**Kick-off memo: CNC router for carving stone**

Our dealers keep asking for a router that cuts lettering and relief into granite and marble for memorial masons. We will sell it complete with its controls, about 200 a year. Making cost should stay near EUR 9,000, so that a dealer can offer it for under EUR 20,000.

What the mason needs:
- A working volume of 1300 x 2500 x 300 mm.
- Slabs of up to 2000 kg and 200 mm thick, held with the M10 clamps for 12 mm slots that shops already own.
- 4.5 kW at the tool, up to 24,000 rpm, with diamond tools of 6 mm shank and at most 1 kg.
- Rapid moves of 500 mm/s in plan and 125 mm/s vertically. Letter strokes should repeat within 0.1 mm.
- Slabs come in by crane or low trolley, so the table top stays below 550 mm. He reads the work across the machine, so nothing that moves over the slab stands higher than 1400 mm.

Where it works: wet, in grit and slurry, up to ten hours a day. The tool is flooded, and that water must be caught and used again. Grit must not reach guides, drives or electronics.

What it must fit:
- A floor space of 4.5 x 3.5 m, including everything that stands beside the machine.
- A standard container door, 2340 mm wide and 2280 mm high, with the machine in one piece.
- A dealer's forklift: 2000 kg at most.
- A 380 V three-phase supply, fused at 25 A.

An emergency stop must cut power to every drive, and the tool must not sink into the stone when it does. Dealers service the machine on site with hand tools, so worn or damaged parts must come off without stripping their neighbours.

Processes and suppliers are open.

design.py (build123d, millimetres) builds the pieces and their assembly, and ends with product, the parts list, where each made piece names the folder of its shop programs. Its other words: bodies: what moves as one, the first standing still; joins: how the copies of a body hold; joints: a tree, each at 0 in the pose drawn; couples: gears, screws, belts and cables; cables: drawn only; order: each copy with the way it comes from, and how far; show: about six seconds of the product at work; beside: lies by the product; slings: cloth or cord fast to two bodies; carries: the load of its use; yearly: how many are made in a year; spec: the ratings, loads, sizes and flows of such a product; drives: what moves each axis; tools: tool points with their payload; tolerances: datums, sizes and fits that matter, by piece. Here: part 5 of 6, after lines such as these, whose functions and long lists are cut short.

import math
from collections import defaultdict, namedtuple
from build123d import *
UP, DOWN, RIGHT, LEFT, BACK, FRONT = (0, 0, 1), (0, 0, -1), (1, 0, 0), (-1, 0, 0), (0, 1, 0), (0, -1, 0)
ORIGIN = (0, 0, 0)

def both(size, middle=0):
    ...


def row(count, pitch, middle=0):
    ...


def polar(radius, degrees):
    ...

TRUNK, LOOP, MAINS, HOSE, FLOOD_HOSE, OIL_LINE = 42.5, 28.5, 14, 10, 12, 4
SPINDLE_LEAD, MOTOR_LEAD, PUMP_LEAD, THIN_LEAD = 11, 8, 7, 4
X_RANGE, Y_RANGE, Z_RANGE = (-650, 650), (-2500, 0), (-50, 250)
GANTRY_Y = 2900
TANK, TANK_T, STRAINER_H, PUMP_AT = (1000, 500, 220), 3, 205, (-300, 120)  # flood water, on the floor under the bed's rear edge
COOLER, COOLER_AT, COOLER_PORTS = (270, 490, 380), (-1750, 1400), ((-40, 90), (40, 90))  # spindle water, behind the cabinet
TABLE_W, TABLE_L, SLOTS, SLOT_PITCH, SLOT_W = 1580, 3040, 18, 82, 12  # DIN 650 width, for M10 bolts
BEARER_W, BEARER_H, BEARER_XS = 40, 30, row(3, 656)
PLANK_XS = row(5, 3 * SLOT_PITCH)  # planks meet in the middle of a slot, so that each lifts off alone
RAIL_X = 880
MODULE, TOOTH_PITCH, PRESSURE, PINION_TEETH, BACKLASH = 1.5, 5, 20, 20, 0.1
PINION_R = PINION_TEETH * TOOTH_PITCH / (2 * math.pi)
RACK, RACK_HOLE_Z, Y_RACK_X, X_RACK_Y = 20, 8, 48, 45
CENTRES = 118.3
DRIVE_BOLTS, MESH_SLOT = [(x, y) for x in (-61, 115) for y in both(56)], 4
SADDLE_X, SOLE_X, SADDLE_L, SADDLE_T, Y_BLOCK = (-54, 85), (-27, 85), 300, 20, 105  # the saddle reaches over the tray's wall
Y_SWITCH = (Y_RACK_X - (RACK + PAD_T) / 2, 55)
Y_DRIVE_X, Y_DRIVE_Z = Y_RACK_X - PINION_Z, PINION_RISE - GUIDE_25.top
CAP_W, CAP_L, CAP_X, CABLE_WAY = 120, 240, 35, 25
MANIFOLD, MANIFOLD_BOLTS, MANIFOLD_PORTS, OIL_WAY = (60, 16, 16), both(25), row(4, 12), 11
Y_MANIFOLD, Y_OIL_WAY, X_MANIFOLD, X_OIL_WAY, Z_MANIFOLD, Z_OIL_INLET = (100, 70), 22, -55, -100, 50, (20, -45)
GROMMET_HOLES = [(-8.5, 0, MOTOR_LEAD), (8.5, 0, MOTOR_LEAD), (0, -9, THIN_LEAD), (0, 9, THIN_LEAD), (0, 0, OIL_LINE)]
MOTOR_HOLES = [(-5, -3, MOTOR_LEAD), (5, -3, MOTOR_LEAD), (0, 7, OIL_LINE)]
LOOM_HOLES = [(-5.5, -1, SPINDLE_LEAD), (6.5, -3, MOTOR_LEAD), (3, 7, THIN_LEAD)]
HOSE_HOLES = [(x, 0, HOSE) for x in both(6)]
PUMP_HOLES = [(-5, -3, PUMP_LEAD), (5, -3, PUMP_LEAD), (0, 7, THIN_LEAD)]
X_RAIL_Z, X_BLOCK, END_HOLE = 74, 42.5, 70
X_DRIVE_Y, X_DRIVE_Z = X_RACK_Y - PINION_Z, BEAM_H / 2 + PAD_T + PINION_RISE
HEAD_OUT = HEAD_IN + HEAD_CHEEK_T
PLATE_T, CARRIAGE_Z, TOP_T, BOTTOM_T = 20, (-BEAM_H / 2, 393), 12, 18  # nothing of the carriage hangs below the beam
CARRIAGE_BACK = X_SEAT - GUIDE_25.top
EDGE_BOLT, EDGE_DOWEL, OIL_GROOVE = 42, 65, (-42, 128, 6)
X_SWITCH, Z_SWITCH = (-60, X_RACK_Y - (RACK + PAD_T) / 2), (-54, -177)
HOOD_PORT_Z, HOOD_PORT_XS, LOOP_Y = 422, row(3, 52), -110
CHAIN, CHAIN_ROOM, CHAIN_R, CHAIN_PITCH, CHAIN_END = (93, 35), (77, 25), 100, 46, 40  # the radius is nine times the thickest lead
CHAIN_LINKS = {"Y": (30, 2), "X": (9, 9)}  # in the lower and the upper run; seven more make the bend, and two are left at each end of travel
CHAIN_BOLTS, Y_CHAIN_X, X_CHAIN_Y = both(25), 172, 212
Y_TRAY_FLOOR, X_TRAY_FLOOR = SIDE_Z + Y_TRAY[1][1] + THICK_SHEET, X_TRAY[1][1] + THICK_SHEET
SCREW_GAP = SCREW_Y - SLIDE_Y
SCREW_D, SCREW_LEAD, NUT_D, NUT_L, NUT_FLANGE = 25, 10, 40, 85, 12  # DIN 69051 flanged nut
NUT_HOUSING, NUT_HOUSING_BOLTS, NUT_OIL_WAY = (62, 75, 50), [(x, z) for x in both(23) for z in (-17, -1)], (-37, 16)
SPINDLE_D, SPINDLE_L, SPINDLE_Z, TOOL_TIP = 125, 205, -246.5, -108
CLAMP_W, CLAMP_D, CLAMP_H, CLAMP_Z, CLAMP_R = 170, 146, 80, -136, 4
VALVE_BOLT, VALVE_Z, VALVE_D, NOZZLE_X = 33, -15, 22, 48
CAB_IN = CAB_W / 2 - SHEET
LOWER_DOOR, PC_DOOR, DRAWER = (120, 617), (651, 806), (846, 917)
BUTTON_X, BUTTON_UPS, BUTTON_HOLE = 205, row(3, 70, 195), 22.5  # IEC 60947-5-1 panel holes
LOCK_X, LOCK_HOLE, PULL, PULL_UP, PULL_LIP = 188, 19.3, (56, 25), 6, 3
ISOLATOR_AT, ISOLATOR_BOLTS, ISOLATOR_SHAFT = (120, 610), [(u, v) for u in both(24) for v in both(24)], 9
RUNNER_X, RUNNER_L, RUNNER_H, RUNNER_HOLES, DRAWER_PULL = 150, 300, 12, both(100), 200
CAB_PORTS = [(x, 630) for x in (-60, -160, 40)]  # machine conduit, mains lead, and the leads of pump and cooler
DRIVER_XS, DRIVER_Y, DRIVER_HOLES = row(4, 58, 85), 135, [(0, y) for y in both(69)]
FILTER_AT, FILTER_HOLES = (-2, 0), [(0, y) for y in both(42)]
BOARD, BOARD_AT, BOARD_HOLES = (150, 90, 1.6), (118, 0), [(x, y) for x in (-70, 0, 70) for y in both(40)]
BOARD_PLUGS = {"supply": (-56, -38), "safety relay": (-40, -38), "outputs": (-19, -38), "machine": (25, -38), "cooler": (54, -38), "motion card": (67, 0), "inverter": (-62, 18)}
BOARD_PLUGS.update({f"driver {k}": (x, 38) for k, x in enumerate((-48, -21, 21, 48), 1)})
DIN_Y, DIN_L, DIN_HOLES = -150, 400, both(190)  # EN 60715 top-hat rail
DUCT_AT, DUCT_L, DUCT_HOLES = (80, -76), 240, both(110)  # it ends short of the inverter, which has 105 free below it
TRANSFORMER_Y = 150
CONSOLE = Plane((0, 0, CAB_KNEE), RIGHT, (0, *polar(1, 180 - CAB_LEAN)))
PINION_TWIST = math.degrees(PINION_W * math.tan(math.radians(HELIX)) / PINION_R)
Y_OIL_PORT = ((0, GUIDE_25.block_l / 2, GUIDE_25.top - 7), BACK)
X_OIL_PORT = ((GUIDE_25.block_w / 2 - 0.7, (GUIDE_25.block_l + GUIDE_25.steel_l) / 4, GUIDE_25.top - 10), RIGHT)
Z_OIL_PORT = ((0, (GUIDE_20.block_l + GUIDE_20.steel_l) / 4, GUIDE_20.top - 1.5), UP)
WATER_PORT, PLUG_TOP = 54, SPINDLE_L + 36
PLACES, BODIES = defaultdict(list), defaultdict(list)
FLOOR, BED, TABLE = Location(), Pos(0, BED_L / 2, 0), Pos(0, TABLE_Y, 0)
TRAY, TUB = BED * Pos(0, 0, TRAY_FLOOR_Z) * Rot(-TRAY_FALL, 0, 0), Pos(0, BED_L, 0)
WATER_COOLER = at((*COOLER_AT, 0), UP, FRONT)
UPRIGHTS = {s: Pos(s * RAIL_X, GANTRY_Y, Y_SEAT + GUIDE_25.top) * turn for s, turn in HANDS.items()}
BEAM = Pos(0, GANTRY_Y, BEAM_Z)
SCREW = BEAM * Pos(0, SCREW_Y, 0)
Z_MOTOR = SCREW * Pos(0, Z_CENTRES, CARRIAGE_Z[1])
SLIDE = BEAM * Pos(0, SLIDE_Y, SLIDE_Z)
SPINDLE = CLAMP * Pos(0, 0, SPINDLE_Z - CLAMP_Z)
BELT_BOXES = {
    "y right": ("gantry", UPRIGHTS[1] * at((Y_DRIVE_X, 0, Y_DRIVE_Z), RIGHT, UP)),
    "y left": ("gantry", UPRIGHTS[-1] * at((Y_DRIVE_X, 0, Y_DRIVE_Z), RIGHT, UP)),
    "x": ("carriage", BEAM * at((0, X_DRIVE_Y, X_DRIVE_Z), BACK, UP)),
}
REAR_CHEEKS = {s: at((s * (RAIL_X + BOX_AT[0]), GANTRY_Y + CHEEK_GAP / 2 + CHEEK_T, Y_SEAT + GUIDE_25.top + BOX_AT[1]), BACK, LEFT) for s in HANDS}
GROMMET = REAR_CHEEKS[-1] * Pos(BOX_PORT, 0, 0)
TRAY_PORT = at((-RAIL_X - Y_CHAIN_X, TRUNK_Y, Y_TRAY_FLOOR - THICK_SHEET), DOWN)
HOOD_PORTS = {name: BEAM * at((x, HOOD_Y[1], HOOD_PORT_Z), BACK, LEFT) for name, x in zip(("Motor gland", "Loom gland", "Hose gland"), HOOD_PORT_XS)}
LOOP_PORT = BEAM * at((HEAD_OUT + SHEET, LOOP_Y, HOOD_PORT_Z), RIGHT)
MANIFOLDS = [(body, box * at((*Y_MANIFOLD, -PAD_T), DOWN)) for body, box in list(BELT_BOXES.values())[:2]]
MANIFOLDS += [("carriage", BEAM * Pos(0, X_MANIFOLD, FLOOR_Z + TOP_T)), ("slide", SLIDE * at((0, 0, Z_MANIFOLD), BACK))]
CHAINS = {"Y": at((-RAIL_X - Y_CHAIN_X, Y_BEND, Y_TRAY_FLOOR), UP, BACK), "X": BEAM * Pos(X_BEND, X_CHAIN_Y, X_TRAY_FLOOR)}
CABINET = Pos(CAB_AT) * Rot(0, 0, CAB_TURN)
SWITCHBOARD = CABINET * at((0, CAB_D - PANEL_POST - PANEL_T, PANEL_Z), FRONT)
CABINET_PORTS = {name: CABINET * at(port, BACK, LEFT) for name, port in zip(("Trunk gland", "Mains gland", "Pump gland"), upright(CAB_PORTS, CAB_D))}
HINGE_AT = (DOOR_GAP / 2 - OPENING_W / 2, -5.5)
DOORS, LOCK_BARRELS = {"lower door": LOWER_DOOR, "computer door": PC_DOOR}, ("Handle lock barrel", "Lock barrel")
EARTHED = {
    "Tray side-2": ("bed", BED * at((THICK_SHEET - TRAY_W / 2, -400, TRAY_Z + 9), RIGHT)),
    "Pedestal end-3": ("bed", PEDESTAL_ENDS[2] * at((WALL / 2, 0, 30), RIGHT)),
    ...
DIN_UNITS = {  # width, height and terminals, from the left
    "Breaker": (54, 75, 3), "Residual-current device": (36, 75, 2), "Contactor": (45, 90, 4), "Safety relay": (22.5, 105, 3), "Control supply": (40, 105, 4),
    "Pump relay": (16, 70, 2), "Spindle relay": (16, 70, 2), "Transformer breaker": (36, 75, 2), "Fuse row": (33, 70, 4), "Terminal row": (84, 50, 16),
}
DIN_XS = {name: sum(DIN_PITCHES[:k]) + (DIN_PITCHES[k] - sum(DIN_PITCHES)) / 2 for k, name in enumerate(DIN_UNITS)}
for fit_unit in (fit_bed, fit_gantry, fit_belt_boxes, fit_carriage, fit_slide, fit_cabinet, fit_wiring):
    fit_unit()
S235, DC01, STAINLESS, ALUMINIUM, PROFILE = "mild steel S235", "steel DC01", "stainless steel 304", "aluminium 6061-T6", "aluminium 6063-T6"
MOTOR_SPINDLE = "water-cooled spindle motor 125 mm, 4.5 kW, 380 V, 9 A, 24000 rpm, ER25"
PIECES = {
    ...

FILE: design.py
    "Drawer screw": {"bought": "ISO7380 M4x6"},
    "Pulley set screw": {"bought": "ISO4026 M4x4"},
    "Mesh screw": {"bought": "ISO4026 M5x12"},
    "Sole dowel": {"bought": "ISO2338 8x24"},
    "Beam dowel": {"bought": "ISO2338 8x24"},
    "Top plate dowel": {"bought": "ISO2338 8x24"},
    "Y rail pin": {"bought": "ISO2338 8x16"},
    "X rail pin": {"bought": "ISO2338 8x16"},
    "Z rail pin": {"bought": "ISO2338 8x16"},
    "Hanging pin": {"bought": "ISO2338 8x16"},
    "Mesh pin": {"bought": "ISO2338 10x20"},
    "Clamp pin": {"bought": "ISO2338 6x20", "material": STAINLESS, "finish": "stainless steel"},
    "Castor nut": {"bought": "ISO4032 M10"},
    "Transformer nut": {"bought": "ISO4032 M8"},
    "Switch nut": {"bought": "ISO4035 M12x1"},
    "Hatch nut": {"bought": "CLINCH M4"},
    "Plate standoff": {"bought": "STANDOFF M5x18"},
    "Board standoff": {"bought": "STANDOFF M3x10"},
}
for piece_name, piece in PIECES.items():
    if "bought" not in piece:
        piece["folder"] = piece_name.lower().replace(" ", "_")


def copies(name, *numbers):
    """These copies of a piece, or all of them."""
    return [f"{name}-{k}" for k in numbers or range(1, len(PLACES[name]) + 1)]


def share(name, k, of):
    """The k-th of so many equal lots of a piece's copies."""
    count = len(PLACES[name]) // of
    return copies(name)[(k - 1) * count : k * count]


# ---------------------------------------------------------------- Joins: frames are MIG-welded, sheet is TIG- or spot-welded
# Every screw of the axes and drives is set in medium-strength threadlocker.
JOINS = []


def join(how, ones, others):
    JOINS.extend([a, b, how] for a in ones for b in others)


def pair(how, ones, others):
    JOINS.extend([a, b, how] for a, b in zip(ones, others))


SIDE_BEAMS, CABINET_SIDES = ["Right side beam-1", "Left side beam-1"], ["Cabinet left side-1", "Cabinet right side-1"]
for k in (1, 2, 3):
    join("weld", copies("Foot tube", k), [c for name in ("Foot plate", "Foot cap", "Pedestal web", "Pedestal end") for c in share(name, k, 3)])
    join("weld", copies("Cross member", 3 * k - 2), share("Pedestal web", k, 3) + share("Pedestal end", k, 3))
    join("press", copies("Pinion shaft", k), copies("Bearing inner ring", 2 * k - 1, 2 * k))
for k in (1, 2):
    join("weld", copies("Foot tube", k, k + 1), share("Stringer", k, 2))
    join("weld", copies("Y pad", k), [SIDE_BEAMS[k - 1], f"Y shoulder-{k}"])
    join("weld", share("Stop block", k, 2), [SIDE_BEAMS[k - 1]])
    join("press", share("Y rail pin", k, 2), copies("Y pad", k))
    join("press", share("X rail pin", k, 2), copies("X pad", k))
    join("weld", [f"Front cheek-{k}", f"Rear cheek-{k}"], [f"{name}-{k}" for name in ("Sole", "Inner wall", "Drive wall", "Upright cap")])
    # All bellows hold by self-adhesive hook-and-loop tape, and peel off for service
    join("glue", copies("Y front bellows", k), ["Tray end-2", f"Y bellows frame-{2 * k - 1}"])
    join("glue", copies("Y rear bellows", k), ["Tray end-1", f"Y bellows frame-{2 * k}"])
    join("glue", copies("X bellows", k), [f"Beam end-{3 - k}", f"X bellows frame-{k}"])
join("weld", SIDE_BEAMS, copies("Cross member") + copies("Apron"))
join("weld", ["Tray floor-1"], copies("Tray side") + copies("Tray end") + copies("Post") + ["Drain pipe-1"])
join("weld", copies("Tray side"), copies("Tray end"))
pair("glue", copies("Post"), copies("Bearer") * len(BEARER_XS))  # bedded with their screws in polyurethane sealant, which shuts the holes
join("rests", ["Pump-1", "Strainer-1"], ["Water tank-1"])
for k in range(1, len(PLANK_XS) + 1):
    join("glue", copies("Facing strip", 3 * k, 3 * k + 1, 3 * k + 2), copies("Plank", k))
pair("glue", copies("Facing strip", SLOTS, SLOTS + 1, 1, 2), copies("Edge bar", 1, 1, 2, 2))
join("weld", ["Beam-1"], copies("Beam foot") + copies("Beam end") + copies("X pad") + copies("X stop block") + ["Rack pad-1"])
join("weld", ["Rack pad-1"], ["X shoulder-1"])
pair("press", copies("Sole dowel"), copies("Saddle", 1, 1, 2, 2))
pair("press", copies("Beam dowel"), copies("Upright cap", 1, 1, 2, 2))
pair("press", copies("Mesh pin"), copies("Drive wall", 1, 1, 2, 2) + copies("Head wall", 1, 1))
join("press", copies("Hanging pin") + copies("Z rail pin") + copies("Top plate dowel"), ["Carriage plate-1"])
join("press", copies("Clamp pin"), ["Z plate-1"])
pair("snap", ["Grommet-1", *copies("Beam plug")], ["Rear cheek-2", *copies("Beam end", 2, 1)])
join("glue", ["Z bellows-1"], ["Z plate-1", "Hood-1"])
join("glue", ["Lower Z bellows-1"], ["Bottom plate-1", *copies("Riser")])
join("clamp", ["Spindle clamp-1"], ["Spindle housing-1"])
join("clamp", ["Collet-1"], ["Carving bit-1"])  # the collet nut shuts it through the cone
join("weld", CABINET_SIDES, ["Cabinet front-1", "Cabinet back-1"] + copies("Shelf"))
join("weld", ["Cabinet back-1"], ["Cabinet front-1"] + copies("Castor channel"))
join("weld", ["Cabinet right side-1"], copies("Lock keeper"))
join("weld", ["Cabinet front-1"], copies("Hinge pin"))
pair("weld", copies("Hinge socket"), ["Lower door-1"] * 2 + ["Computer door-1"] * 2)
join("weld", ["Keyboard tray-1"], ["Drawer front-1"])
join("snap", ["Drawer pull-1"], ["Drawer front-1"])
pair("weld", copies("Earth stud"), EARTHED)
# Nuts and standoffs are self-clinching: the sheet flows into their undercuts
join("press", copies("Lid nut"), ["Hood-1"])
join("press", copies("Hatch nut") + copies("Plate standoff"), ["Cabinet back-1"])
join("press", copies("Board standoff"), ["Mounting plate-1"])
join("glue", ["Window pane-1"], ["Cabinet front-1"])  # acrylic foam tape
pair("rests", ["Computer-1", "Monitor-1", "Keyboard-1"], ["Shelf-1", "Shelf-3", "Keyboard tray-1"])
DIN_COPIES = [c for name in DIN_UNITS for c in copies(name)]
join("snap", DIN_COPIES, ["Top-hat rail-1"])


# ---------------------------------------------------------------- Joints and drives
def spot(frame, point=ORIGIN):
    return [round(v, 3) for v in (frame * Pos(point)).position]


def heading(frame, way=UP):
    return [round(v, 6) for v in ((frame * Pos(way)).position - frame.position).normalized()]


def joint(name, kind, on, moves, frame, way=UP, **more):
    return {"name": name, "type": kind, "on": on, "moves": moves, "at": spot(frame), "axis": heading(frame, way), **more}

JOINTS = [
    joint("y", "slide", "bed", "gantry", UPRIGHTS[1], BACK, range=Y_RANGE),
    joint("x", "slide", "gantry", "carriage", BEAM * Pos(0, CARRIAGE_BACK, 0), RIGHT, range=X_RANGE),
    joint("z", "slide", "carriage", "slide", SCREW, range=Z_RANGE),
    joint("spindle", "hinge", "slide", "spindle", SPINDLE),
    joint("z screw", "hinge", "carriage", "z screw", SCREW),
    joint("z rotor", "hinge", "carriage", "z rotor", Z_MOTOR),
    joint("drawer", "slide", "bed", "drawer", CABINET * Pos(0, 0, DRAWER[0]), FRONT, range=[0, DRAWER_PULL], holds_by=["Runner bar-1", "Runner track-1"]),
]
COUPLES = [
    {"follows": "z screw", "drive": "z", "ratio": -360 / SCREW_LEAD, "between": ["Ball screw-1", "Ball nut-1"], "unit": True},
    {"follows": "z rotor", "drive": "z screw", "between": copies("Z pulley"), "belt": "Z belt-1"},
]
for k, ((name, (body, box)), rack, sense) in enumerate(zip(BELT_BOXES.items(), ("Y rack-1", "Y rack-2", "X rack-1"), (-1, 1, 1)), 1):
    pinion, rotor = f"{name} pinion", f"{name} rotor"
    JOINTS += [joint(pinion, "hinge", body, pinion, box), joint(rotor, "hinge", body, rotor, box * Pos(CENTRES, 0, 0))]
    COUPLES += [
        {"follows": pinion, "drive": name[0], "ratio": sense * 360 / (PINION_TEETH * TOOTH_PITCH), "between": [f"Pinion shaft-{k}", rack]},
        {"follows": rotor, "drive": pinion, "between": [f"Small pulley-{k}", f"Big pulley-{k}"], "belt": f"Drive belt-{k}"},
    ]
for k, (name, opening) in enumerate(DOORS.items(), 1):
    leaf, lock = CABINET * Pos(0, 0, sum(opening) / 2), f"{name} lock"
    JOINTS += [
        joint(name, "hinge", "bed", name, leaf * Pos(*HINGE_AT, 0), DOWN, range=[0, 180], after={lock: 90}, lifts_off=True),
        joint(lock, "hinge", name, lock, leaf * Pos(LOCK_X, 0, 0), FRONT, range=[0, 90], holds_by=[f"Lock cam-{k}", f"Lock keeper-{k}"]),
    ]

# Each stepper gives 5.5 N m at carving speed and holds 8.5; belt, rack and screw each pass on nine tenths or more.
# The speeds are rapids, at which a stepper has about 1 N m left
# The spindle gives its rated torque up to its base speed of 18000 rpm (300 Hz), and 4.5 kW from there on: 1.79 N m at 24000.
DRIVES = [
    *({"joint": axis, "by": [f"Motor stator-{k}", f"Motor rotor-{k}"], "rated": 1550, "peak": 2400, "speed": 500} for k, axis in enumerate("yyx", 1)),
    {"joint": "z", "by": ["Z motor stator-1", "Z motor rotor-1"], "rated": 2800, "peak": 4500, "speed": 125, "brake": True},
    {"joint": "spindle", "by": ["Spindle stator-1", "Spindle shaft-1"], "rated": 2.38, "peak": 3.4, "speed": 144000},
]


# ---------------------------------------------------------------- Order of assembly
def put(what, way=UP, travel=120, frame=FLOOR):
    """A piece's name stands for all its copies."""
    names = what if isinstance(what, list) else [what] if what[0] == "@" else copies(what)
    return {"put": names, "from": heading(frame, way), "travel": travel}


def led(names, frame, *moves):
    """Brought in by several straight moves, given from its place outward."""
    return {"put": names, "path": [[round(v, 3) for v in (frame * Pos(move)).position - frame.position] for move in moves]}


def group(name, first, *steps):
    return {"group": name, "steps": [{"put": first}, *steps]}


def bearing(k, kind="Bearing"):
    return [f"{kind} outer ring-{k}", f"{kind} inner ring-{k}"]


def earth(copy, *names):
    """Stud, tag and nut on this copy, or those named."""
    k = list(EARTHED).index(copy) + 1
    return [put([f"Earth {name}-{k}"], UP, 150, EARTHED[copy][1]) for name in names or ("stud", "tag", "nut")]


def from_both_sides(*names):
    return [put(share(name, k, 2), way) for name in names for k, way in ((1, RIGHT), (2, LEFT))]


def buffers(*numbers):
    return [put([f"Buffer-{k}"], UP, 40, PLACES["Buffer"][k - 1]) for k in numbers]


def bed_order():
    steps = []
    for k in (1, 2, 3):
        ends = [put(copies(name, 2 * k - i), way) for name in ("Foot plate", "Foot cap", "Pedestal end") for i, way in enumerate((RIGHT, LEFT))]
        webs = [put(copies("Pedestal web", 2 * k - i), way) for i, way in enumerate((BACK, FRONT))]
        steps += [group(f"pedestal {k}", copies("Foot tube", k), *ends, put(copies("Cross member", 3 * k - 2)), *webs), put(f"@pedestal {k}", BACK)]
        steps += [put(share("Stringer", k, 2), BACK)] if k < 3 else []
    steps += [put("Right side beam", RIGHT), put(copies("Cross member", 2, 3, 5, 6), UP, 200), put("Left side beam", LEFT), *earth("Pedestal end-3", "stud")]
    steps += [put(["Apron-1"], FRONT), put(["Apron-2"], BACK), put("Y pad"), put("Y shoulder"), *from_both_sides("Stop block"), put("Levelling foot", DOWN)]
    tray = [put("Post"), *from_both_sides("Tray side"), put(["Tray end-1"], BACK), put(["Tray end-2"], FRONT), put("Drain pipe", DOWN), *earth("Tray side-2")]
    steps += [group("tray", ["Tray floor-1"], *tray), put("@tray", UP, 300)]
    steps += [group("tub", ["Water tank-1"], put(["Pump-1", "Strainer-1"], UP, 250)), put("@tub", BACK, 600), put("Water cooler", LEFT)]
    steps += [put(name) for name in ("Bearer", "Bearer screw", "Plank", "Edge bar", "Plank screw", "Facing strip", "Y rail pin", "Y rail", "Y rail screw")]
    steps += [put(copies("Home flag", 1, 2, 3, 4)), *from_both_sides("Y rack", "Y rack screw")]
    steps += [led(copies("Y block", k, k + 2), FLOOR, (0, 225 - y, 0), (0, 0, 100)) for k, y in enumerate(both(Y_BLOCK), 1)]
    steps += [*buffers(1, 2, 3, 4), put("Y cable tray", LEFT), led(copies("Y tray screw"), FLOOR, (-60, 0, 0), (0, 0, 200)), put(["Trunk gland-1"], DOWN, 40), put(["Trunk nut-1"])]
    return steps + earth("Pedestal end-3", "tag", "nut")


def manifold(k, *moves):
    """With its screws."""
    frame = MANIFOLDS[k - 1][1]
    return [led([f"Oil manifold-{k}"], frame, *moves), put(share("Manifold screw", k, len(MANIFOLDS)), UP, 200, frame)]


def gantry_order():
    steps = [put("Saddle"), put("Y block screw"), put(copies("Home switch", 1, 2)), put(copies("Switch nut", 1, 2))]
    for k, way in ((1, RIGHT), (2, LEFT)):
        plates = [put([f"Front cheek-{k}"], FRONT), put([f"Rear cheek-{k}"], BACK), put([f"Drive wall-{k}"], way), put([f"Inner wall-{k}"], UP, 250), put([f"Upright cap-{k}"])]
        plates += [put(share("Mesh pin", k, 3), way), *manifold(k, (0, 0, 10), (0, 30, 0), (0, 0, 150))]
        steps += [group(f"upright {k}", [f"Sole-{k}"], *plates, *(earth("Rear cheek-2", "stud") if way == LEFT else [])), put(f"@upright {k}", UP, 200)]
    steps += [put("Sole dowel"), put("Sole screw"), *earth("Rear cheek-2", "tag", "nut")]
    welded = [put("X pad", FRONT), put("X stop block", FRONT), put("Rack pad"), put("X shoulder"), put("Beam foot", DOWN), put(["Beam end-1"], LEFT), put(["Beam end-2"], RIGHT)]
    steps += [group("beam", ["Beam-1"], *welded), put("@beam"), put("Beam dowel", UP, 300), put("Beam screw", UP, 300)]
    steps += [put("X rail pin", FRONT), put("X rail", FRONT), put("X rail screw", FRONT), put("X rack"), put("X rack screw", BACK), put(copies("Home flag", 5, 6))]
    steps += [led(share("X block", k, 2), FLOOR, (815 - x, 0, 0), (0, -100, 0)) for k, x in enumerate(both(X_BLOCK), 1)]
    return steps + buffers(5, 6) + [put("X cable tray", BACK), put("X tray screw", BACK, 250)]


def head_order():
    screw = [put("Nut housing", DOWN, 250), put("Ball nut screw", UP, 400), put("Bearing block"), put(bearing(1, "Fixed bearing")), put(bearing(2, "Fixed bearing"))]
    screw += [put("Bearing nut"), put(bearing(7), DOWN, 60), put("Circlip", DOWN, 30)]
    top = [put(share("Z buffer", 1, 2), DOWN), put(["Z motor stator-1", "Z motor rotor-1", "Z brake-1"], DOWN), put(share("Motor screw", 4, 4), DOWN, 200)]
    top += [put("@screw", DOWN), put("Bearing block screw"), put(copies("Motor key", 4, 5), RIGHT), put("Z pulley"), put(copies("Pulley set screw", 4, 5), BACK, 20)]
    top += [{"put": ["Z belt-1"], "in_place": "wound"}]  # it is endless, and passes over the flanges while its roller is off
    top += [put(["Tension roller-4"]), put(["Roller screw-4"])]
    top += [put("Switch block"), put("Switch block screw"), put(["Home switch-4"], FRONT), put(["Switch nut-4"], BACK)]
    return [
        group("carriage plate", ["Carriage plate-1"], put("Hanging pin", BACK), put("Z rail pin", FRONT), put("Stop bar", BACK), put("Stop bar screw", FRONT)),
        *(put(name, FRONT) for name in ("@carriage plate", "X block screw", "Z rail", "Z rail screw")),
        put(share("Z block", 1, 2), UP, 450), put(share("Z block", 2, 2), UP, 400),
        put("Right head cheek", RIGHT), put("Head floor", LEFT, 200), put("Head wall", BACK), put("Left head cheek", LEFT), *from_both_sides("Cheek screw"),
        put(["Home switch-3"], UP, 300), put(["Switch nut-3"], UP, 300), put(share("Mesh pin", 3, 3), BACK), *manifold(3, (0, 0, 300)),
        group("screw", ["Ball screw-1", "Ball nut-1"], *screw),
        group("z drive", ["Top plate-1"], *top), put("@z drive", UP, 550), put("Top plate dowel"), put("Top plate screw"),
        group("bottom plate", ["Bottom plate-1"], put(share("Z buffer", 2, 2))), put("@bottom plate", DOWN, 60), *from_both_sides("Bottom plate screw"),
        put("Riser", FRONT), put("Lower Z bellows", FRONT),
        group("slide", ["Z plate-1"], put("Clamp pin", FRONT), put("Spindle clamp", FRONT), put("Clamp screw", BACK), *manifold(4, (0, 0, 50))), put("@slide", FRONT),
        put("Z block screw", FRONT, 200), put("Nut housing screw", FRONT, 200),
        put([c for name in PIECES if PIECES[name].get("bought") == MOTOR_SPINDLE for c in copies(name)], UP, 250), put("Pinch screw", FRONT),
        put("Collet", DOWN, 45), put("Collet nut", DOWN, 45), put("Carving bit", DOWN, 40),
        group("flood", ["Flood valve-1"], put("Flood nozzle", DOWN, 30)), put("@flood", FRONT), put("Valve screw", FRONT),
    ]


def belt_box_order():
    steps = []
    for k, (name, (_, box)) in enumerate(BELT_BOXES.items(), 1):
        stack = [[f"Shim-{k}"], bearing(2 * k - 1), [f"Outer spacer-{k}"], [f"Inner spacer-{k}"], bearing(2 * k)]
        bench = [(names, UP) for names in stack] + [([f"Pinion shaft-{k}"], DOWN), ([f"Drive plate-{k}"], UP), (share("Housing screw", k, 3), UP)]
        bench += [([f"Motor stator-{k}", f"Motor rotor-{k}"], DOWN), (share("Motor screw", k, 4), DOWN), ([f"Motor key-{k}"], RIGHT), ([f"Shaft key-{k}"], (*polar(1, -PINION_TWIST / 2), 0))]
        bench += [([f"Small pulley-{k}"], UP), ([f"Pulley set screw-{k}"], BACK), *(([f"{piece}-{k}"], UP) for piece in ("Big pulley", "End washer", "End screw"))]
        bench = [put(names, way, 140 if way[2] else 30, box) for names, way in bench]
        belt = {"put": [f"Drive belt-{k}"], "in_place": "wound"}  # it is endless, and slides onto the big pulley
        taut = [put([f"Tension roller-{k}"], UP, 60, box), put([f"Roller screw-{k}"], UP, 60, box), put(share("Mesh screw", k, 3), RIGHT, 30, box)]
        steps += [group(f"{name} belt box", [f"Bearing housing-{k}"], *bench, belt, *taut)]
        steps += [led([f"@{name} belt box"], box, (MESH_SLOT, 0, 0), (0, 0, 250)), put(share("Drive screw", k, 3), UP, 120, box)]
    return steps


def cover_order():
    steps = [put("Grommet", BACK), *from_both_sides("Beam plug")]
    steps += [put(share(name, k, 2), way) for name in ("Hand hole cover", "Hand hole screw") for k, way in ((1, LEFT), (2, RIGHT))]
    steps += [put("Y bellows frame")]
    steps += [put(share("Y frame screw", k, 4) + share("Y frame screw", k + 2, 4), way) for k, way in ((1, FRONT), (2, BACK))]
    steps += [put("Y front bellows"), put("Y rear bellows"), put("Oiler", BACK), put("Oiler screw", BACK)]
    steps += from_both_sides("Upright cover", "Upright cover screw", "X bellows frame", "X frame screw")
    inside = [(copies("Lid nut"), DOWN), *(([f"Earth {name}-4"], FRONT) for name in ("stud", "tag", "nut")), (copies("Gland nut", 1, 2, 3), FRONT), (["Gland nut-4"], LEFT)]
    inside = [led(names, FLOOR, 25 * Vector(way), (0, 0, -250)) for names, way in inside]
    steps += [group("hood", ["Hood-1"], *inside[:4], put([f"{name}-1" for name in HOOD_PORTS], BACK), put("Loop gland", RIGHT), *inside[4:])]
    steps += [put("X bellows", UP, 300), put("Z bellows", FRONT), put("@hood", UP, 200), put("Belt cover", BACK), *from_both_sides("Hood screw")]
    steps += [put("Hood lid"), put("Lid screw"), put("Chain arm", RIGHT), put("Arm screw", RIGHT)]
    for k, along, out in ((1, BACK, LEFT), (2, RIGHT, BACK)):
        steps += [put([f"Chain bracket-{k}"], along), put(share("Bracket screw", k, 2), along)]
        steps += [led(share("Chain end", k, 2), FLOOR, (0, 0, 40), 200 * Vector(out))]
        steps += [put(share("Chain screw", k, 2), UP, 40), put(share("Chain nut", k, 2), DOWN, 40)]
    return steps


def cabinet_order():
    def fix(what, way, travel=40):
        return put(what, way, travel, CABINET)

    def reach(names, *moves):
        return led(names, CABINET, *moves)

    console, out_front, out_back = CABINET * CONSOLE.location, (0, -600, 0), (0, 600, 0)
    panel = [fix("Board standoff", BACK), *(fix(name, FRONT, 200) for name in ("Wire duct", "Top-hat rail", "Mains filter", "Stepper driver", "Inverter", "Panel screw"))]
    panel += [fix("Interface board", FRONT, 200), fix("Board screw", FRONT, 200), fix(DIN_COPIES, FRONT, 200)]
    drawer = [fix("Drawer front", FRONT), fix("Drawer pull", FRONT), *(fix([f"Runner track-{k}", f"Runner bar-{k}"], DOWN) for k in (1, 2)), fix("Drawer screw", UP), fix("Keyboard", UP)]
    bench = [group("switchboard", ["Mounting plate-1"], *earth("Mounting plate-1"), *panel), group("drawer", ["Keyboard tray-1"], *drawer)]
    bench += [group("hatch", ["Hatch-1"], *earth("Hatch-1"))]
    shell = [*earth("Cabinet back-1", "stud"), fix("Hatch nut", FRONT), fix("Plate standoff", BACK), fix("Castor channel", UP), fix("Cabinet right side", RIGHT)]
    shell += [fix("Lock keeper", LEFT), fix("Shelf", LEFT), fix("Cabinet left side", LEFT), fix("Cabinet front", (0, -1, 1)), fix("Hinge pin", FRONT), fix("Castor", DOWN)]
    inside = [reach(share("Castor nut", k, 2), (0, 0, 50), out_front) for k in (1, 2)] + [reach([f"Earth {name}-5"], (0, 0, 50), out_front) for name in ("tag", "nut")]
    inside += [reach(["@switchboard"], out_front), reach(copies("Mounting plate screw"), out_front), reach(["Transformer-1"], (0, 0, 40), out_front)]
    inside += [fix("Transformer screw", DOWN, 120), reach(["Transformer nut-1"], (0, 0, 40), out_front), reach(["@drawer"], out_front)]
    inside += [reach(copies("Track screw"), (0, 0, -60), out_front), reach(["Outlet fan-1"], (-60, 0, 0), out_front), fix("Outlet filter", RIGHT)]
    inside += [reach(["Inlet fan-1"], (60, 0, 0), out_front), fix("Inlet filter", LEFT), fix(share("Fan screw", 1, 2), RIGHT), fix(share("Fan screw", 2, 2), LEFT)]
    inside += [reach(["Isolator-1"], (60, 0, 0), (0, 0, -50), out_front), fix("Isolator handle", LEFT), fix("Isolator screw", LEFT)]
    inside += [reach(["Computer-1"], (0, 0, 10), out_front), reach(["Window pane-1"], out_back), put(["Emergency stop-1", "Start button-1", "Stop button-1"], UP, 60, console)]
    inside += [reach(copies("Button ring"), -50 * CONSOLE.z_dir, (-40, 0, 0), out_back), reach(["Monitor-1", "Screen-1"], out_back)]
    inside += [fix(["Trunk gland-2", "Mains gland-1", "Pump gland-1"], BACK), reach(["Trunk nut-2", *copies("Gland nut", 5, 6)], (0, -20, 0), (0, 0, 170), out_back)]
    for k, (name, barrel) in enumerate(zip(DOORS, LOCK_BARRELS), 1):
        lock = [fix(barrel, FRONT), fix([f"Lock ring-{k}"], BACK), fix([f"Lock plug-{k}"], FRONT)]
        bench += [group(name, copies(name.capitalize()), fix(share("Hinge socket", k, 2), FRONT), *earth(f"{name.capitalize()}-1"), *lock)]
        inside += [{**reach([f"@{name}"], (0, 0, 25), out_front), "turn": {"at": spot(CABINET, (*HINGE_AT, 0)), "axis": DOWN, "angle": 90}}]
    inside += [reach(["Lock cam-1"], (0, 30, 0), (0, 0, 245), (0, 300, 0), (0, 0, 170), (-40, 0, 0), out_back), reach(["Lock cam-2"], (0, 30, 0), (0, 0, 55), (-40, 0, 0), out_back)]
    return [*bench, group("cabinet", ["Cabinet back-1"], *shell, *inside, fix("@hatch", BACK), fix("Hatch screw", BACK)), put("@cabinet", LEFT, 300)]


# ---------------------------------------------------------------- Cables and hoses
CABLES = []
POWER, SIGNAL, EARTH, WATER, OIL = "black rubber", "grey plastic", "#9ab820 plastic", "#c8aca0 plastic", "#d8c890 plastic"
LANES = {  # in the drag chains, beside and above their middle
    "Y left": (-33, -4.5), "Y right": (-33, 4.5), "left switch": (-25, -4), "right switch": (-25, 4), "oil": (-25, 0), "X": (-17, -4.5), "Z": (-17, 4.5),
    "head": (-7, -4), "earth": (-7, 6), "spindle": (5, 0), "feed": (17.5, -5.5), "return": (17.5, 5.5), "flood": (30.5, 0),
}
TRUNK_LAY = {name: polar(11.5, 45 * k) for k, name in enumerate(("Y left", "Y right", "X", "Z", "head", "left switch", "right switch", "earth"))} | {"spindle": (0, 0)}
LOOP_LAY = {"spindle": (-5.5, 0), "feed": (3.5, -5.2), "return": (3.5, 5.2), "earth": (-4, 8.7), "oil": (-4, -8.7)}


def via(body, frame, *points):
    """Points of a cable on one body: (x, y, z), or (x, y, z, direction)."""
    return [[body, spot(frame, p[:3]), *([heading(frame, p[3])] if len(p) > 3 else [])] for p in points]


def cable(d, finish, *runs):
    CABLES.append({"d": d, "finish": finish, "through": [point for run in runs for point in run]})


def backward(points):
    return [[body, point, *([-v for v in way] for way in ways)] for body, point, *ways in points[::-1]]


def through(body, port, hole, way=DOWN, outside=40, inside=15):
    """By this hole of a gland or grommet: inward, or with UP outward."""
    points = via(body, port, (*hole[:2], outside, DOWN), (*hole[:2], -inside, DOWN))
    return points if way == DOWN else backward(points)


def in_chain(axis, lane, up=0, beyond=10):
    """Through a drag chain from end to end, so far beside and above its middle."""
    fixed, moving = {"Y": ("bed", "gantry"), "X": ("gantry", "carriage")}[axis]
    (lower, upper), z, r = (-links * CHAIN_PITCH for links in CHAIN_LINKS[axis]), CHAIN[1] / 2 + CHAIN_R, CHAIN_R - up
    bend = [(polar(r, a)[0], lane, z + polar(r, a)[1], (polar(1, a + 90)[0], 0, polar(1, a + 90)[1])) for a in range(-90, 91, 45)]
    return via(fixed, CHAINS[axis], (lower - 4 * beyond, lane, z - r, RIGHT)) + via(moving, CHAINS[axis], *bend, (upper - beyond, lane, z + r, LEFT))


def on_to_head(name):
    """From the Y chain up behind the left upright, along the X tray and through the X chain."""
    lane, up = LANES[name]
    return via("gantry", FLOOR, (25 - RAIL_X - Y_CHAIN_X - lane, GANTRY_Y + 145 + up, 590, (0.4, 0, 1))) + along_beam(name)


def along_beam(name):
    lane, up = LANES[name]
    return via("gantry", BEAM, (-760, X_CHAIN_Y + lane, X_TRAY_FLOOR + CHAIN[1] / 2 + up, RIGHT)) + in_chain("X", lane, up)


def behind_hood(name, x):
    """Through the arm's window and up behind the hood."""
    lane, up = LANES[name]
    y, low = X_CHAIN_Y + lane, X_TRAY_FLOOR + 2 * CHAIN_R + CHAIN[1] / 2 - up
    return via("carriage", BEAM, (HEAD_OUT + 5, y, low + 2, LEFT), (min(x, 40), y + 10, low + 85, UP), (x, 260, HOOD_PORT_Z - 60, UP))


def into_hood(name, gland, hole):
    port = HOOD_PORTS[gland]
    return behind_hood(name, spot(port, (*hole[:2], 0))[0]) + through("carriage", port, hole)


def stud(copy):
    return via(*EARTHED[copy], (0, 0, 9))


def through_beam(y):
    """From the left upright's cap through the beam into the right upright."""
    x = RAIL_X + CAP_X
    return via("gantry", BEAM, (-x, y, -130, UP), (-x, y, -85, UP), (60 - x, y, -40, RIGHT), (x - 60, y, -40, RIGHT), (x, y, -85, DOWN), (x, y, -130, DOWN))


def terminal(name, side, x=0, z=30):
    """Above or below a unit on the top-hat rail."""
    return (DIN_XS[name] + x, DIN_Y + side * 42, z)


def front_terminal(name, x=0):
    return (DIN_XS[name] + x, DIN_Y + 32, DIN_UNITS[name][1] - 20)


def plug(name, x=0):
    return (BOARD_AT[0] + BOARD_PLUGS[name][0] + x, BOARD_AT[1] + BOARD_PLUGS[name][1], 18)


def out_of_cabinet(gland, hole, *way):
    """From the switchboard, under the shelf and out through a gland."""
    port = CABINET_PORTS[gland]
    return via("bed", SWITCHBOARD, *way) + via("bed", port, (hole[0], hole[1] / 2 - 14, -90, UP)) + through("bed", port, hole, UP)


# The trunk's slack lies on the floor, so that the cabinet can be rolled a metre clear of the gantry
TRUNK_WAY = via("bed", FLOOR, (-1345, 410, 460, (0, 0.1, -1)), (-1350, 440, 200, (0, 0.1, -1)), (-1360, 650, 22, BACK), (-1400, 1850, 22, BACK))
TRUNK_WAY += via("bed", FLOOR, (-1226, 2024, 22, RIGHT), (-RAIL_X - Y_CHAIN_X, 1830, 22, FRONT))
LOOP_WAY = via("carriage", BEAM, (218, -190, 285, (0, -0.5, -1))) + via("slide", SPINDLE, (90, 12, PLUG_TOP + 70, (-1, -0.25, -0.6)))


def in_trunk(name, *way):
    """From the switchboard to the Y tray."""
    return out_of_cabinet("Trunk gland", TRUNK_LAY[name], *way) + TRUNK_WAY + through("bed", TRAY_PORT, TRUNK_LAY[name], inside=8)


def to_gantry(name, *way):
    lane, up = LANES[name]
    return in_trunk(name, *way) + via("bed", TRAY_PORT, (-lane / 2, -55, -48 - up, FRONT)) + in_chain("Y", lane, up)


def in_loop(name):
    u, v = LOOP_LAY[name]
    return via("carriage", BEAM, (42 + u, -65, HOOD_PORT_Z + v, FRONT)) + through("carriage", LOOP_PORT, (u, v), UP, 35, 10) + LOOP_WAY


def machine_cables():
    left, right = UPRIGHTS[-1], UPRIGHTS[1]
    ends = [through("bed", port, (0, 0), way, inside=-8) for port, way in ((CABINET_PORTS["Trunk gland"], UP), (TRAY_PORT, DOWN))]
    cable(TRUNK, POWER, ends[0], TRUNK_WAY, ends[1])
    spindle_plug = via("slide", SPINDLE, (0, 0, PLUG_TOP - 1, (-0.7, 0, -1)))
    cable(LOOP, POWER, through("carriage", LOOP_PORT, (0, 0), UP, 35, -8), LOOP_WAY, via("slide", SPINDLE, (0, 0, PLUG_TOP + 3, (-0.7, 0, -1))))
    # Motors
    motor = {name: to_gantry(name, (x + 11, DRIVER_Y - 18, 109, UP), (x + 11, DRIVER_Y + 25, 145, BACK), (x / 2 - 25, 232, 135, (-1, 0.3, -0.2)))
             for name, x in zip(("Y left", "Y right", "X", "Z"), DRIVER_XS)}
    upright_in = [via("gantry", GROMMET, (lane + 104, -18 - up, 50 + up, (-0.5, 1, 0)), (38 + hole[0], 8 + hole[1], 50 + up, LEFT)) + through("gantry", GROMMET, hole, outside=12)
                  for (lane, up), hole in zip(LANES.values(), GROMMET_HOLES[:4])]
    cable(MOTOR_LEAD, POWER, motor["Y left"], upright_in[0], via("gantry", left, (30, -62, 70), (7, -25, 62, BACK), (7, -16, 62, BACK)))
    cable(MOTOR_LEAD, POWER, motor["Y right"], upright_in[1], via("gantry", left, (66, -66, 135, UP)), through_beam(-6), via("gantry", right, (18, 50, 180), (7, 68, 108, DOWN), (7, 16, 62, FRONT)))
    cable(MOTOR_LEAD, POWER, motor["X"], on_to_head("X"), into_hood("X", "Motor gland", MOTOR_HOLES[1]),
          via("carriage", BEAM, (-57, 70, 420, FRONT), (-57, 30, 385, DOWN), (-60, 8, 255, DOWN), (-16, 4, 213, RIGHT)))
    cable(MOTOR_LEAD, POWER, motor["Z"], on_to_head("Z"), into_hood("Z", "Motor gland", MOTOR_HOLES[0]),
          via("carriage", BEAM, (-47, 65, 420, FRONT), (-47, 24, 385, DOWN), (-52, -5, 325, DOWN), (-51, -44, 290, FRONT)))
    # Spindle
    inverter = ((-85, -3, 120, FRONT), (-62, -48, 155, (1, 0, 1)), (-45, 20, 190, BACK), (-50, 190, 160, BACK))
    cable(SPINDLE_LEAD, POWER, to_gantry("spindle", *inverter), on_to_head("spindle"), into_hood("spindle", "Loom gland", LOOM_HOLES[0]), in_loop("spindle"), spindle_plug)
    # Switches and brake; in the hood the head lead parts into three
    signal = {name: to_gantry(name, (*plug("machine", x), UP), (128 + x, 20, 125, BACK), (95 + x, 190, 125, (-0.5, 1, 0)), (0, 222, 112, LEFT))
              for name, x in (("head", -8), ("left switch", 2), ("right switch", 9))}
    cable(THIN_LEAD, SIGNAL, signal["left switch"], upright_in[2], via("gantry", left, (45, -72, 62), (Y_SWITCH[0], -Y_SWITCH[1], 31, DOWN)))
    cable(THIN_LEAD, SIGNAL, signal["right switch"], upright_in[3], via("gantry", left, (55, -74, 140, UP)), through_beam(2), via("gantry", right, (32, 58, 165, DOWN), (*Y_SWITCH, 31, DOWN)))
    parting = via("carriage", BEAM, (-6, 75, 419, FRONT))
    cable(MOTOR_LEAD, SIGNAL, signal["head"], on_to_head("head"), into_hood("head", "Loom gland", LOOM_HOLES[1]), parting,
          via("carriage", BEAM, (20, 28, 385, DOWN), (56, 0, 325, DOWN), (47, -52, 251, FRONT)))
    cable(THIN_LEAD, SIGNAL, parting, via("carriage", BEAM, (-30, 40, 385, DOWN), (-62, 42, 320, DOWN), (*X_SWITCH, 183, DOWN)))
    cable(THIN_LEAD, SIGNAL, parting, via("carriage", BEAM, (Z_SWITCH[0], -40, 419, FRONT), (Z_SWITCH[0], -158, 419, FRONT)))
    # Earth, from stud to stud
    start = ((*front_terminal("Terminal row", 34), UP), (175, -40, 125, BACK), (140, 200, 122, (-0.5, 1, 0)), (0, 229, 106, LEFT))
    cable(THIN_LEAD, EARTH, in_trunk("earth", *start), via("bed", FLOOR, (-1040, 1590, 312, FRONT), (-1010, 1525, 270, DOWN), (-900, 1570, 222, RIGHT)), stud("Pedestal end-3"))
    cable(THIN_LEAD, EARTH, stud("Pedestal end-3"), via("bed", FLOOR, (-862, 1555, 222, FRONT), (-790, 1330, 300, (0, -1, 1))), stud("Tray side-2"))
    cable(THIN_LEAD, EARTH, stud("Pedestal end-3"), via("bed", FLOOR, (-900, 1560, 228, LEFT), (-1075, 1520, 270, UP), (-1088, 1600, 305, BACK)), in_chain("Y", *LANES["earth"]),
          via("gantry", REAR_CHEEKS[-1], (55, 20, 40, BACK)), stud("Rear cheek-2"))
    cable(THIN_LEAD, EARTH, stud("Rear cheek-2"), along_beam("earth"), into_hood("earth", "Loom gland", LOOM_HOLES[2]), via("carriage", BEAM, (-30, 132, 395, DOWN)), stud("Hood-1"))
    cable(THIN_LEAD, EARTH, stud("Hood-1"), via("carriage", BEAM, (-20, 125, 385, UP), (15, 85, 432, FRONT)), in_loop("earth"), spindle_plug)
    # Pump and cooler
    def to_floor(k, *way):
        x, y, _ = spot(CABINET_PORTS["Pump gland"], (*PUMP_HOLES[k][:2], 110))
        return out_of_cabinet("Pump gland", PUMP_HOLES[k], *way) + via("bed", FLOOR, (x, y, 520, DOWN), (x, y + 20, 120, DOWN), (x, y + 150, 4, BACK))

    cable(PUMP_LEAD, POWER, to_floor(0, (*front_terminal("Pump relay", -4), UP), (20, -60, 120, BACK), (32, 190, 128, BACK)),
          via("bed", FLOOR, (-1010, 1200, 4, BACK), (-1010, 3150, 4, BACK), (-700, 3380, 150), (-480, 3445, 250, RIGHT)), via("bed", TUB, (PUMP_AT[0] + 60, PUMP_AT[1] + 25, TANK_T + 90, DOWN)))
    cable(PUMP_LEAD, POWER, to_floor(1, (*front_terminal("Terminal row", -34), UP), (100, -50, 130, BACK), (48, 190, 130, BACK)),
          via("bed", FLOOR, (-1300, 1050, 4, BACK)), via("bed", WATER_COOLER, (90, COOLER[1] / 2 + 110, 130, (-0.5, -0.5, 1)), (90, COOLER[1] / 2, 200, FRONT)))
    cable(THIN_LEAD, SIGNAL, to_floor(2, (*plug("cooler"), UP), (160, 10, 135, BACK), (60, 200, 138, (-0.5, 1, 0))),
          via("bed", FLOOR, (-1288, 1050, 4, BACK)), via("bed", WATER_COOLER, (60, COOLER[1] / 2 + 120, 170, (-0.5, -0.5, 1)), (60, COOLER[1] / 2, 240, FRONT)))


def water_hoses():
    def over_rim(name, y):
        return via("bed", FLOOR, (-1170, y - 60, 300, (1, 0.5, 1)), (-1105, y, 335, (1, 1.5, 0))) + in_chain("Y", *LANES[name]) + on_to_head(name)

    for name, (x, z), hole, port, y in zip(("feed", "return"), COOLER_PORTS, HOSE_HOLES, both(WATER_PORT), (1660, 1635)):
        cable(HOSE, WATER, via("bed", WATER_COOLER, *[(x, COOLER[1] / 2 + out, z, BACK) for out in (7, 40)]), over_rim(name, y), into_hood(name, "Hose gland", hole), in_loop(name),
              via("slide", SPINDLE, *[(port, 0, SPINDLE_L + up, DOWN) for up in (22, 7)]))
    # The flood hose is tied behind the loop
    inlet = (0, -(CLAMP_D + VALVE_D) / 2, CLAMP_Z - SPINDLE_Z + VALVE_Z + 19)
    cable(FLOOD_HOSE, POWER, via("bed", TUB, *[(*PUMP_AT, TANK_T + up, UP) for up in (97, 130)]),
          via("bed", FLOOR, (-450, 3420, 262, LEFT), (-800, 3370, 150), (-1150, 3050, 6, FRONT), (-1160, 2150, 60, FRONT), (-1200, 1720, 120, FRONT), (-1225, 1600, 215, UP)),
          over_rim("flood", 1690), behind_hood("flood", 80), via("carriage", BEAM, (108, 170, HOOD_PORT_Z, FRONT), (110, -30, HOOD_PORT_Z, FRONT), (165, -100, 405, (1, -0.6, -0.7)), (218, -168, 278, (0, -0.5, -1))),
          via("slide", SPINDLE, (112, -5, PLUG_TOP + 60, (-0.7, -0.7, -1)), (50, -75, 215), (*inlet[:2], inlet[2] + 18, DOWN), (*inlet, DOWN)))


def oil_lines():
    """The oiler feeds four manifolds, and these every block, the three pinions and the ball nut."""
    def port(k, side, n):
        """Out of a manifold."""
        body, frame = MANIFOLDS[k]
        return via(body, frame, *[(MANIFOLD_PORTS[n], side[1] * (MANIFOLD[1] / 2 + out), MANIFOLD[2] / 2, side) for out in (-4, 2)])

    def fitting(body, name, k, where):
        point, way = where
        return via(body, PLACES[name][k], *[(*(Vector(point) + out * Vector(way)), -Vector(way)) for out in (12, 8)])

    def line(*runs):
        cable(OIL_LINE, OIL, *runs)

    left, right = UPRIGHTS[-1], UPRIGHTS[1]
    line(via("gantry", right, (65, 114, 90, FRONT), (65, 95, 90, FRONT), (75, 45, 52, FRONT), (88, -20, 56, FRONT)), backward(port(0, BACK, 0)))
    line(port(0, FRONT, 3), via("gantry", right, (88, -91, 130, UP), (60, -50, 185)), backward(through_beam(8)), via("gantry", left, (60, -50, 185), (88, -91, 130, DOWN)), backward(port(1, FRONT, 3)))
    for k, (s, side) in enumerate(UPRIGHTS.items()):
        for n, y in enumerate(both(s)):
            way = [(76, -50, 92 + 12 * n, (-1, 0, -0.5)), (45, -45 + 5 * y, 55), (Y_OIL_WAY, 2.3 * y, 24, DOWN), (Y_OIL_WAY, 2.3 * y, 1, DOWN), (14, 20 * y, -11)]
            line(port(k, BACK, 2 + n), via("gantry", side, *way), fitting("gantry", "Y block", 2 * k + n, Y_OIL_PORT))
        line(port(k, BACK, 1), via("gantry", side, (78, -48, 78, (-1, 0.3, -1)), (55, -15, 45), (Y_RACK_X, 0, Y_DRIVE_Z + PINION_R + 3, DOWN)))
    line(port(1, FRONT, 1), through("gantry", GROMMET, GROMMET_HOLES[4], UP, 12, 13), along_beam("oil"), into_hood("oil", "Motor gland", MOTOR_HOLES[2]),
         via("carriage", BEAM, (-40, 60, 425, FRONT), (-38, 36, 385, DOWN), (-69, 20, 320, DOWN), (-65, -10, 195, DOWN), (-30, -22, 158)), backward(port(2, BACK, 0)))
    line(port(2, BACK, 2), via("carriage", BEAM, (6, 10, 172, BACK), (0, X_RACK_Y, X_DRIVE_Z + PINION_R + 3, (0, 1, -0.6))))
    for n, (k, x, y) in enumerate(((1, -5, 0), (0, -2.2, -4), (2, 2.2, -4), (3, 5, 0))):
        down = [(x, X_OIL_WAY + y + 16, 160, FRONT), (x, X_OIL_WAY + y, 144, DOWN), (x, X_OIL_WAY + y, 134, DOWN)]
        groove = [(x, CARRIAGE_BACK + 3.5 - OIL_GROOVE[2], z, DOWN) for z in (112, -14)] if y else []
        across = [(-45, X_OIL_WAY - 2, -28 if y else 122, LEFT)] if x < 0 else []
        groove += [(2 * x, X_OIL_WAY - 5, -28)] if y else []
        line(port(2, FRONT, n), via("carriage", BEAM, *down, *groove, *across), fitting("carriage", "X block", k, X_OIL_PORT))
    x, z = Z_OIL_INLET
    line(port(2, BACK, 3), via("carriage", BEAM, (40, -20, 160), (68, 10, 215, UP), (68, 24, 340, UP), (56, 26, 395, UP), (50, 0, 414, FRONT)), in_loop("oil"),
         via("slide", SLIDE, (35, -45, 15), (x, -32, z + 14, DOWN), (x, -PLATE_T, z, BACK), (x, 0, z, BACK), (4, 11, -28, UP), (4, 11, 25, UP)), backward(port(3, BACK, 2)))
    for k, s in enumerate(both(1)):
        way = [(3 * s - 1, 12 + 2 * s + 2, 25, DOWN), (3 * s - 1, 12 + 2 * s + 2, -28, DOWN), (20 * s, 27, -58), (42 * s, 27, -72, (s, 0, 0))]
        line(port(3, BACK, 2 * k + 1), via("slide", SLIDE, *way), fitting("slide", "Z block", k, Z_OIL_PORT))
        line(port(3, FRONT, 3 * k), via("slide", SLIDE, (36 * s, 12, 72, (s, 0.3, 0))), fitting("slide", "Z block", 2 + k, Z_OIL_PORT))
    line(port(3, FRONT, 1), via("slide", SLIDE, (-3, 20, 70, BACK), (0, SCREW_GAP - 19, NUT_HOUSING[2] / 2 + NUT_FLANGE, DOWN)))


def drag_chains():
    for axis in CHAINS:
        for lane in row(3, CHAIN[0] / 3):
            cable(CHAIN[0] / 3, "black plastic", in_chain(axis, lane, 0, 0))

def cabinet_cables():
    def wire(d, finish, *points):
        cable(d, finish, via("bed", SWITCHBOARD, *points))

    def ducted(start, end, height):
        """From a terminal below the wire duct, along it and out through a slot, to a plug of the board."""
        y, slot = DUCT_AT[1], 20 * round(end[0] / 20)
        wire(4.5, SIGNAL, (*start, BACK), (start[0], y - 15, height, BACK), (start[0] + 15, y, height, RIGHT), (slot - 15, y, height, RIGHT), (slot, y + 15, height, BACK), (*end, BACK))

    def looped(d, finish, start, end, drop):
        """Between two terminals on one side of the rail."""
        out, back = (BACK, FRONT) if start[1] > DIN_Y else (FRONT, BACK)
        way, y = math.copysign(1, end[0] - start[0]), start[1] + out[1] * drop
        run = [(x, y, start[2], (way, 0, 0)) for x in (start[0] + way * drop, end[0] - way * drop)] if abs(end[0] - start[0]) > 2.5 * drop else [((start[0] + end[0]) / 2, y, start[2], (way, 0, 0))]
        wire(d, finish, (*start, out), *run, (*end, back))

    # Mains: isolator, breaker, filter, contactor, inverter and transformer
    mains_x, mains_z = CAB_PORTS[1]
    isolator_x, (isolator_y, isolator_z) = 30 - CAB_IN, ISOLATOR_AT
    cable(MAINS, POWER, via("bed", CABINET, (mains_x, 1200, 8, FRONT), (mains_x, 900, 8, FRONT), (mains_x, 560, 400, UP)), through("bed", CABINET_PORTS["Mains gland"], (0, 0)),
          via("bed", CABINET, (mains_x - 10, 315, mains_z - 14, FRONT), (isolator_x, isolator_y + 30, isolator_z - 10, FRONT)))
    cable(9, POWER, via("bed", CABINET, (isolator_x, isolator_y, isolator_z - 30, DOWN), (-222, 210, 420), (-220, 312, 340, DOWN), (-224, 315, 180, DOWN), (-198, 330, 140, (1, 0.8, 0))),
          via("bed", SWITCHBOARD, (*terminal("Breaker", -1), BACK)))
    wire(8, POWER, (*terminal("Breaker", 1, 0, 40), BACK), (-130, -62, 52, RIGHT), (-60, -60, 55, RIGHT), (FILTER_AT[0] - 10, -34, 48, BACK))
    wire(8, POWER, (FILTER_AT[0] - 8, 34, 30, BACK), (-32, 56, 28, LEFT), (-54, 25, 25, FRONT), (-62, -50, 25, FRONT), (*terminal("Contactor", 1, 8), FRONT))
    wire(8, POWER, (*terminal("Contactor", -1, -14, 55), FRONT), (-105, -220, 85, UP), (-122, -170, 115, BACK), (-160, -3, 100, BACK))
    looped(5, POWER, terminal("Breaker", 1, 16), terminal("Residual-current device", 1), 16)
    looped(6, POWER, terminal("Contactor", -1, 0, 14), terminal("Transformer breaker", -1, 0, 14), 22)
    cable(6, POWER, via("bed", SWITCHBOARD, (*front_terminal("Transformer breaker", 9), UP), (55, DIN_Y, 125, FRONT)), via("bed", CABINET, (10, TRANSFORMER_Y + 89, 150, FRONT)))
    cable(8, POWER, via("bed", CABINET, (45, TRANSFORMER_Y + 77, 135, BACK)), via("bed", SWITCHBOARD, (85, -228, 75, (0.2, 0, -1)), (*terminal("Fuse row", -1, 0, 42), BACK)))
    for k, x in enumerate(DRIVER_XS):
        wire(6, POWER, (*front_terminal("Fuse row", row(4, 8)[k]), UP), (x / 2 + 52, -30, 100 + 4 * k, BACK), (x + 11, 60, 132, BACK), (x + 11, DRIVER_Y - 42, 109, DOWN))
        wire(4.5, SIGNAL, (x + 18, DRIVER_Y + 30, 103, RIGHT), (x + 31, 130, 106, FRONT), (x + 31, 72, 104, FRONT), (*plug(f"driver {k + 1}"), DOWN))
    # 230 V behind the residual-current device
    for k, (name, x) in enumerate((("Control supply", -14), ("Pump relay", 0), ("Terminal row", -34))):
        looped(5, POWER, terminal("Residual-current device", -1, 12 - 8 * k, 22), terminal(name, -1, x, 22), 22 + 7 * k)
    cable(6, POWER, via("bed", CABINET, (-140, 310, 700, BACK), (-200, 358, 665, (-1, 0, -1)), (-230, 358, 600, DOWN), (-230, 358, 175, DOWN)),
          via("bed", SWITCHBOARD, (-180, -240, 45, RIGHT), (*terminal("Residual-current device", -1, -12, 40), BACK)))  # computer
    cable(6, POWER, via("bed", CABINET, (60, 310, 730, BACK), (60, 355, 800, UP), (60, 355, 980, UP), (60, 160, 1080, FRONT)))  # monitor
    # 24 V: the stop circuit, the board and the fans
    looped(4.5, SIGNAL, terminal("Control supply", -1, 0, 70), terminal("Safety relay", -1, 4, 70), 15)
    looped(4.5, SIGNAL, terminal("Safety relay", -1, -6, 62), terminal("Contactor", -1, 0, 62), 16)
    for k, up in enumerate(BUTTON_UPS):
        cable(THIN_LEAD, SIGNAL, via("bed", CABINET * CONSOLE.location, (BUTTON_X, up, -45, DOWN)), via("bed", CABINET, (213 + 6 * k, 355, 955, DOWN), (213 + 6 * k, 350, 175, DOWN)),
              via("bed", SWITCHBOARD, (180, -240, 36 + 6 * k, LEFT), (-10, -240, 36 + 6 * k, LEFT), (*terminal("Safety relay", -1, 7 - 7 * k, 42), BACK)))
    ducted(terminal("Safety relay", 1, -2, 14), plug("safety relay"), 14)
    ducted(terminal("Control supply", 1, -6, 20), plug("supply"), 20)
    ducted(terminal("Pump relay", 1, 5), plug("outputs"), 30)
    looped(3, SIGNAL, terminal("Pump relay", -1, -4, 44), terminal("Spindle relay", -1, 4, 44), 13)  # on to the second coil
    wire(4.5, SIGNAL, (*front_terminal("Spindle relay", -4), UP), (10, -60, 85, BACK), (-70, 8, 80, LEFT))  # spindle run
    wire(4.5, SIGNAL, (*plug("inverter"), UP), (20, 20, 80, LEFT), (-70, 22, 90, LEFT))  # spindle speed and fault
    cable(4.5, SIGNAL, via("bed", CABINET, (232, 330, 700, BACK), (234, 362, 640, DOWN), (234, 335, 180, DOWN)),
          via("bed", SWITCHBOARD, (180, -240, 58, LEFT), (35, -240, 58, LEFT), (*terminal("Control supply", -1, 14, 55), BACK)))  # outlet fan
    cable(4.5, SIGNAL, via("bed", CABINET, (-195, 280, 175, BACK)), via("bed", SWITCHBOARD, (-150, -232, 72, RIGHT), (-45, -236, 66, RIGHT), (*terminal("Control supply", -1, 5, 55), BACK)))  # inlet fan
    cable(8, SIGNAL, via("bed", CABINET, (140, 310, 700, BACK), (190, 352, 640, DOWN)), via("bed", SWITCHBOARD, (204, 200, 26, FRONT), (204, 60, 50, FRONT), (*plug("motion card"), DOWN)))  # motion card
    cable(4, POWER, via("bed", CABINET, (0, 310, 730, BACK), (0, 385, 800, UP), (0, 335, 890, FRONT)), via("drawer", CABINET, (0, 255, 885, FRONT), (0, 207, 868, FRONT)))  # keyboard
    # Earth
    cable(THIN_LEAD, EARTH, via("bed", CABINET, (isolator_x + 20, isolator_y, isolator_z - 30, DOWN), (-170, 190, 360, DOWN), (-150, 262, 170, DOWN)), stud("Cabinet back-1"))
    cable(THIN_LEAD, EARTH, via("bed", SWITCHBOARD, (*terminal("Terminal row", -1, -12, 26), FRONT), (156, -216, 22, RIGHT)), stud("Mounting plate-1"))
    for copy, *way in (
        ("Mounting plate-1", (0, 305, 116, RIGHT), (140, 340, 116, RIGHT)),
        ("Lower door-1", (-150, 160, 160, FRONT), (-130, 60, 215, FRONT)),
        ("Computer door-1", (-200, 300, 140), (-236, 335, 200, UP), (-236, 342, 660, UP), (-215, 280, 715, FRONT), (-205, 60, 690, FRONT)),
        ("Hatch-1", (-190, 320, 135), (-218, 368, 200, UP), (-218, 368, 660, UP), (-190, 350, 760, RIGHT)),
    ):
        cable(THIN_LEAD, EARTH, stud("Cabinet back-1"), via("bed", CABINET, *way), stud(copy))


machine_cables()
water_hoses()
oil_lines()
cabinet_cables()
drag_chains()

product = {
    "name": "Stone carving CNC router 1325",
    "yearly": 200,
    "pieces": PIECES,
    "bodies": dict(BODIES),
    "joins": JOINS,
    # Each pair is screwed together and aligned, its two pin holes are drilled and reamed through both pieces, and it stays a pair
    "tolerances": {"together": [["Top plate", "Carriage plate"], ["Spindle clamp", "Z plate"]]},
    "joints": JOINTS,
    "couples": COUPLES,
    "drives": DRIVES,
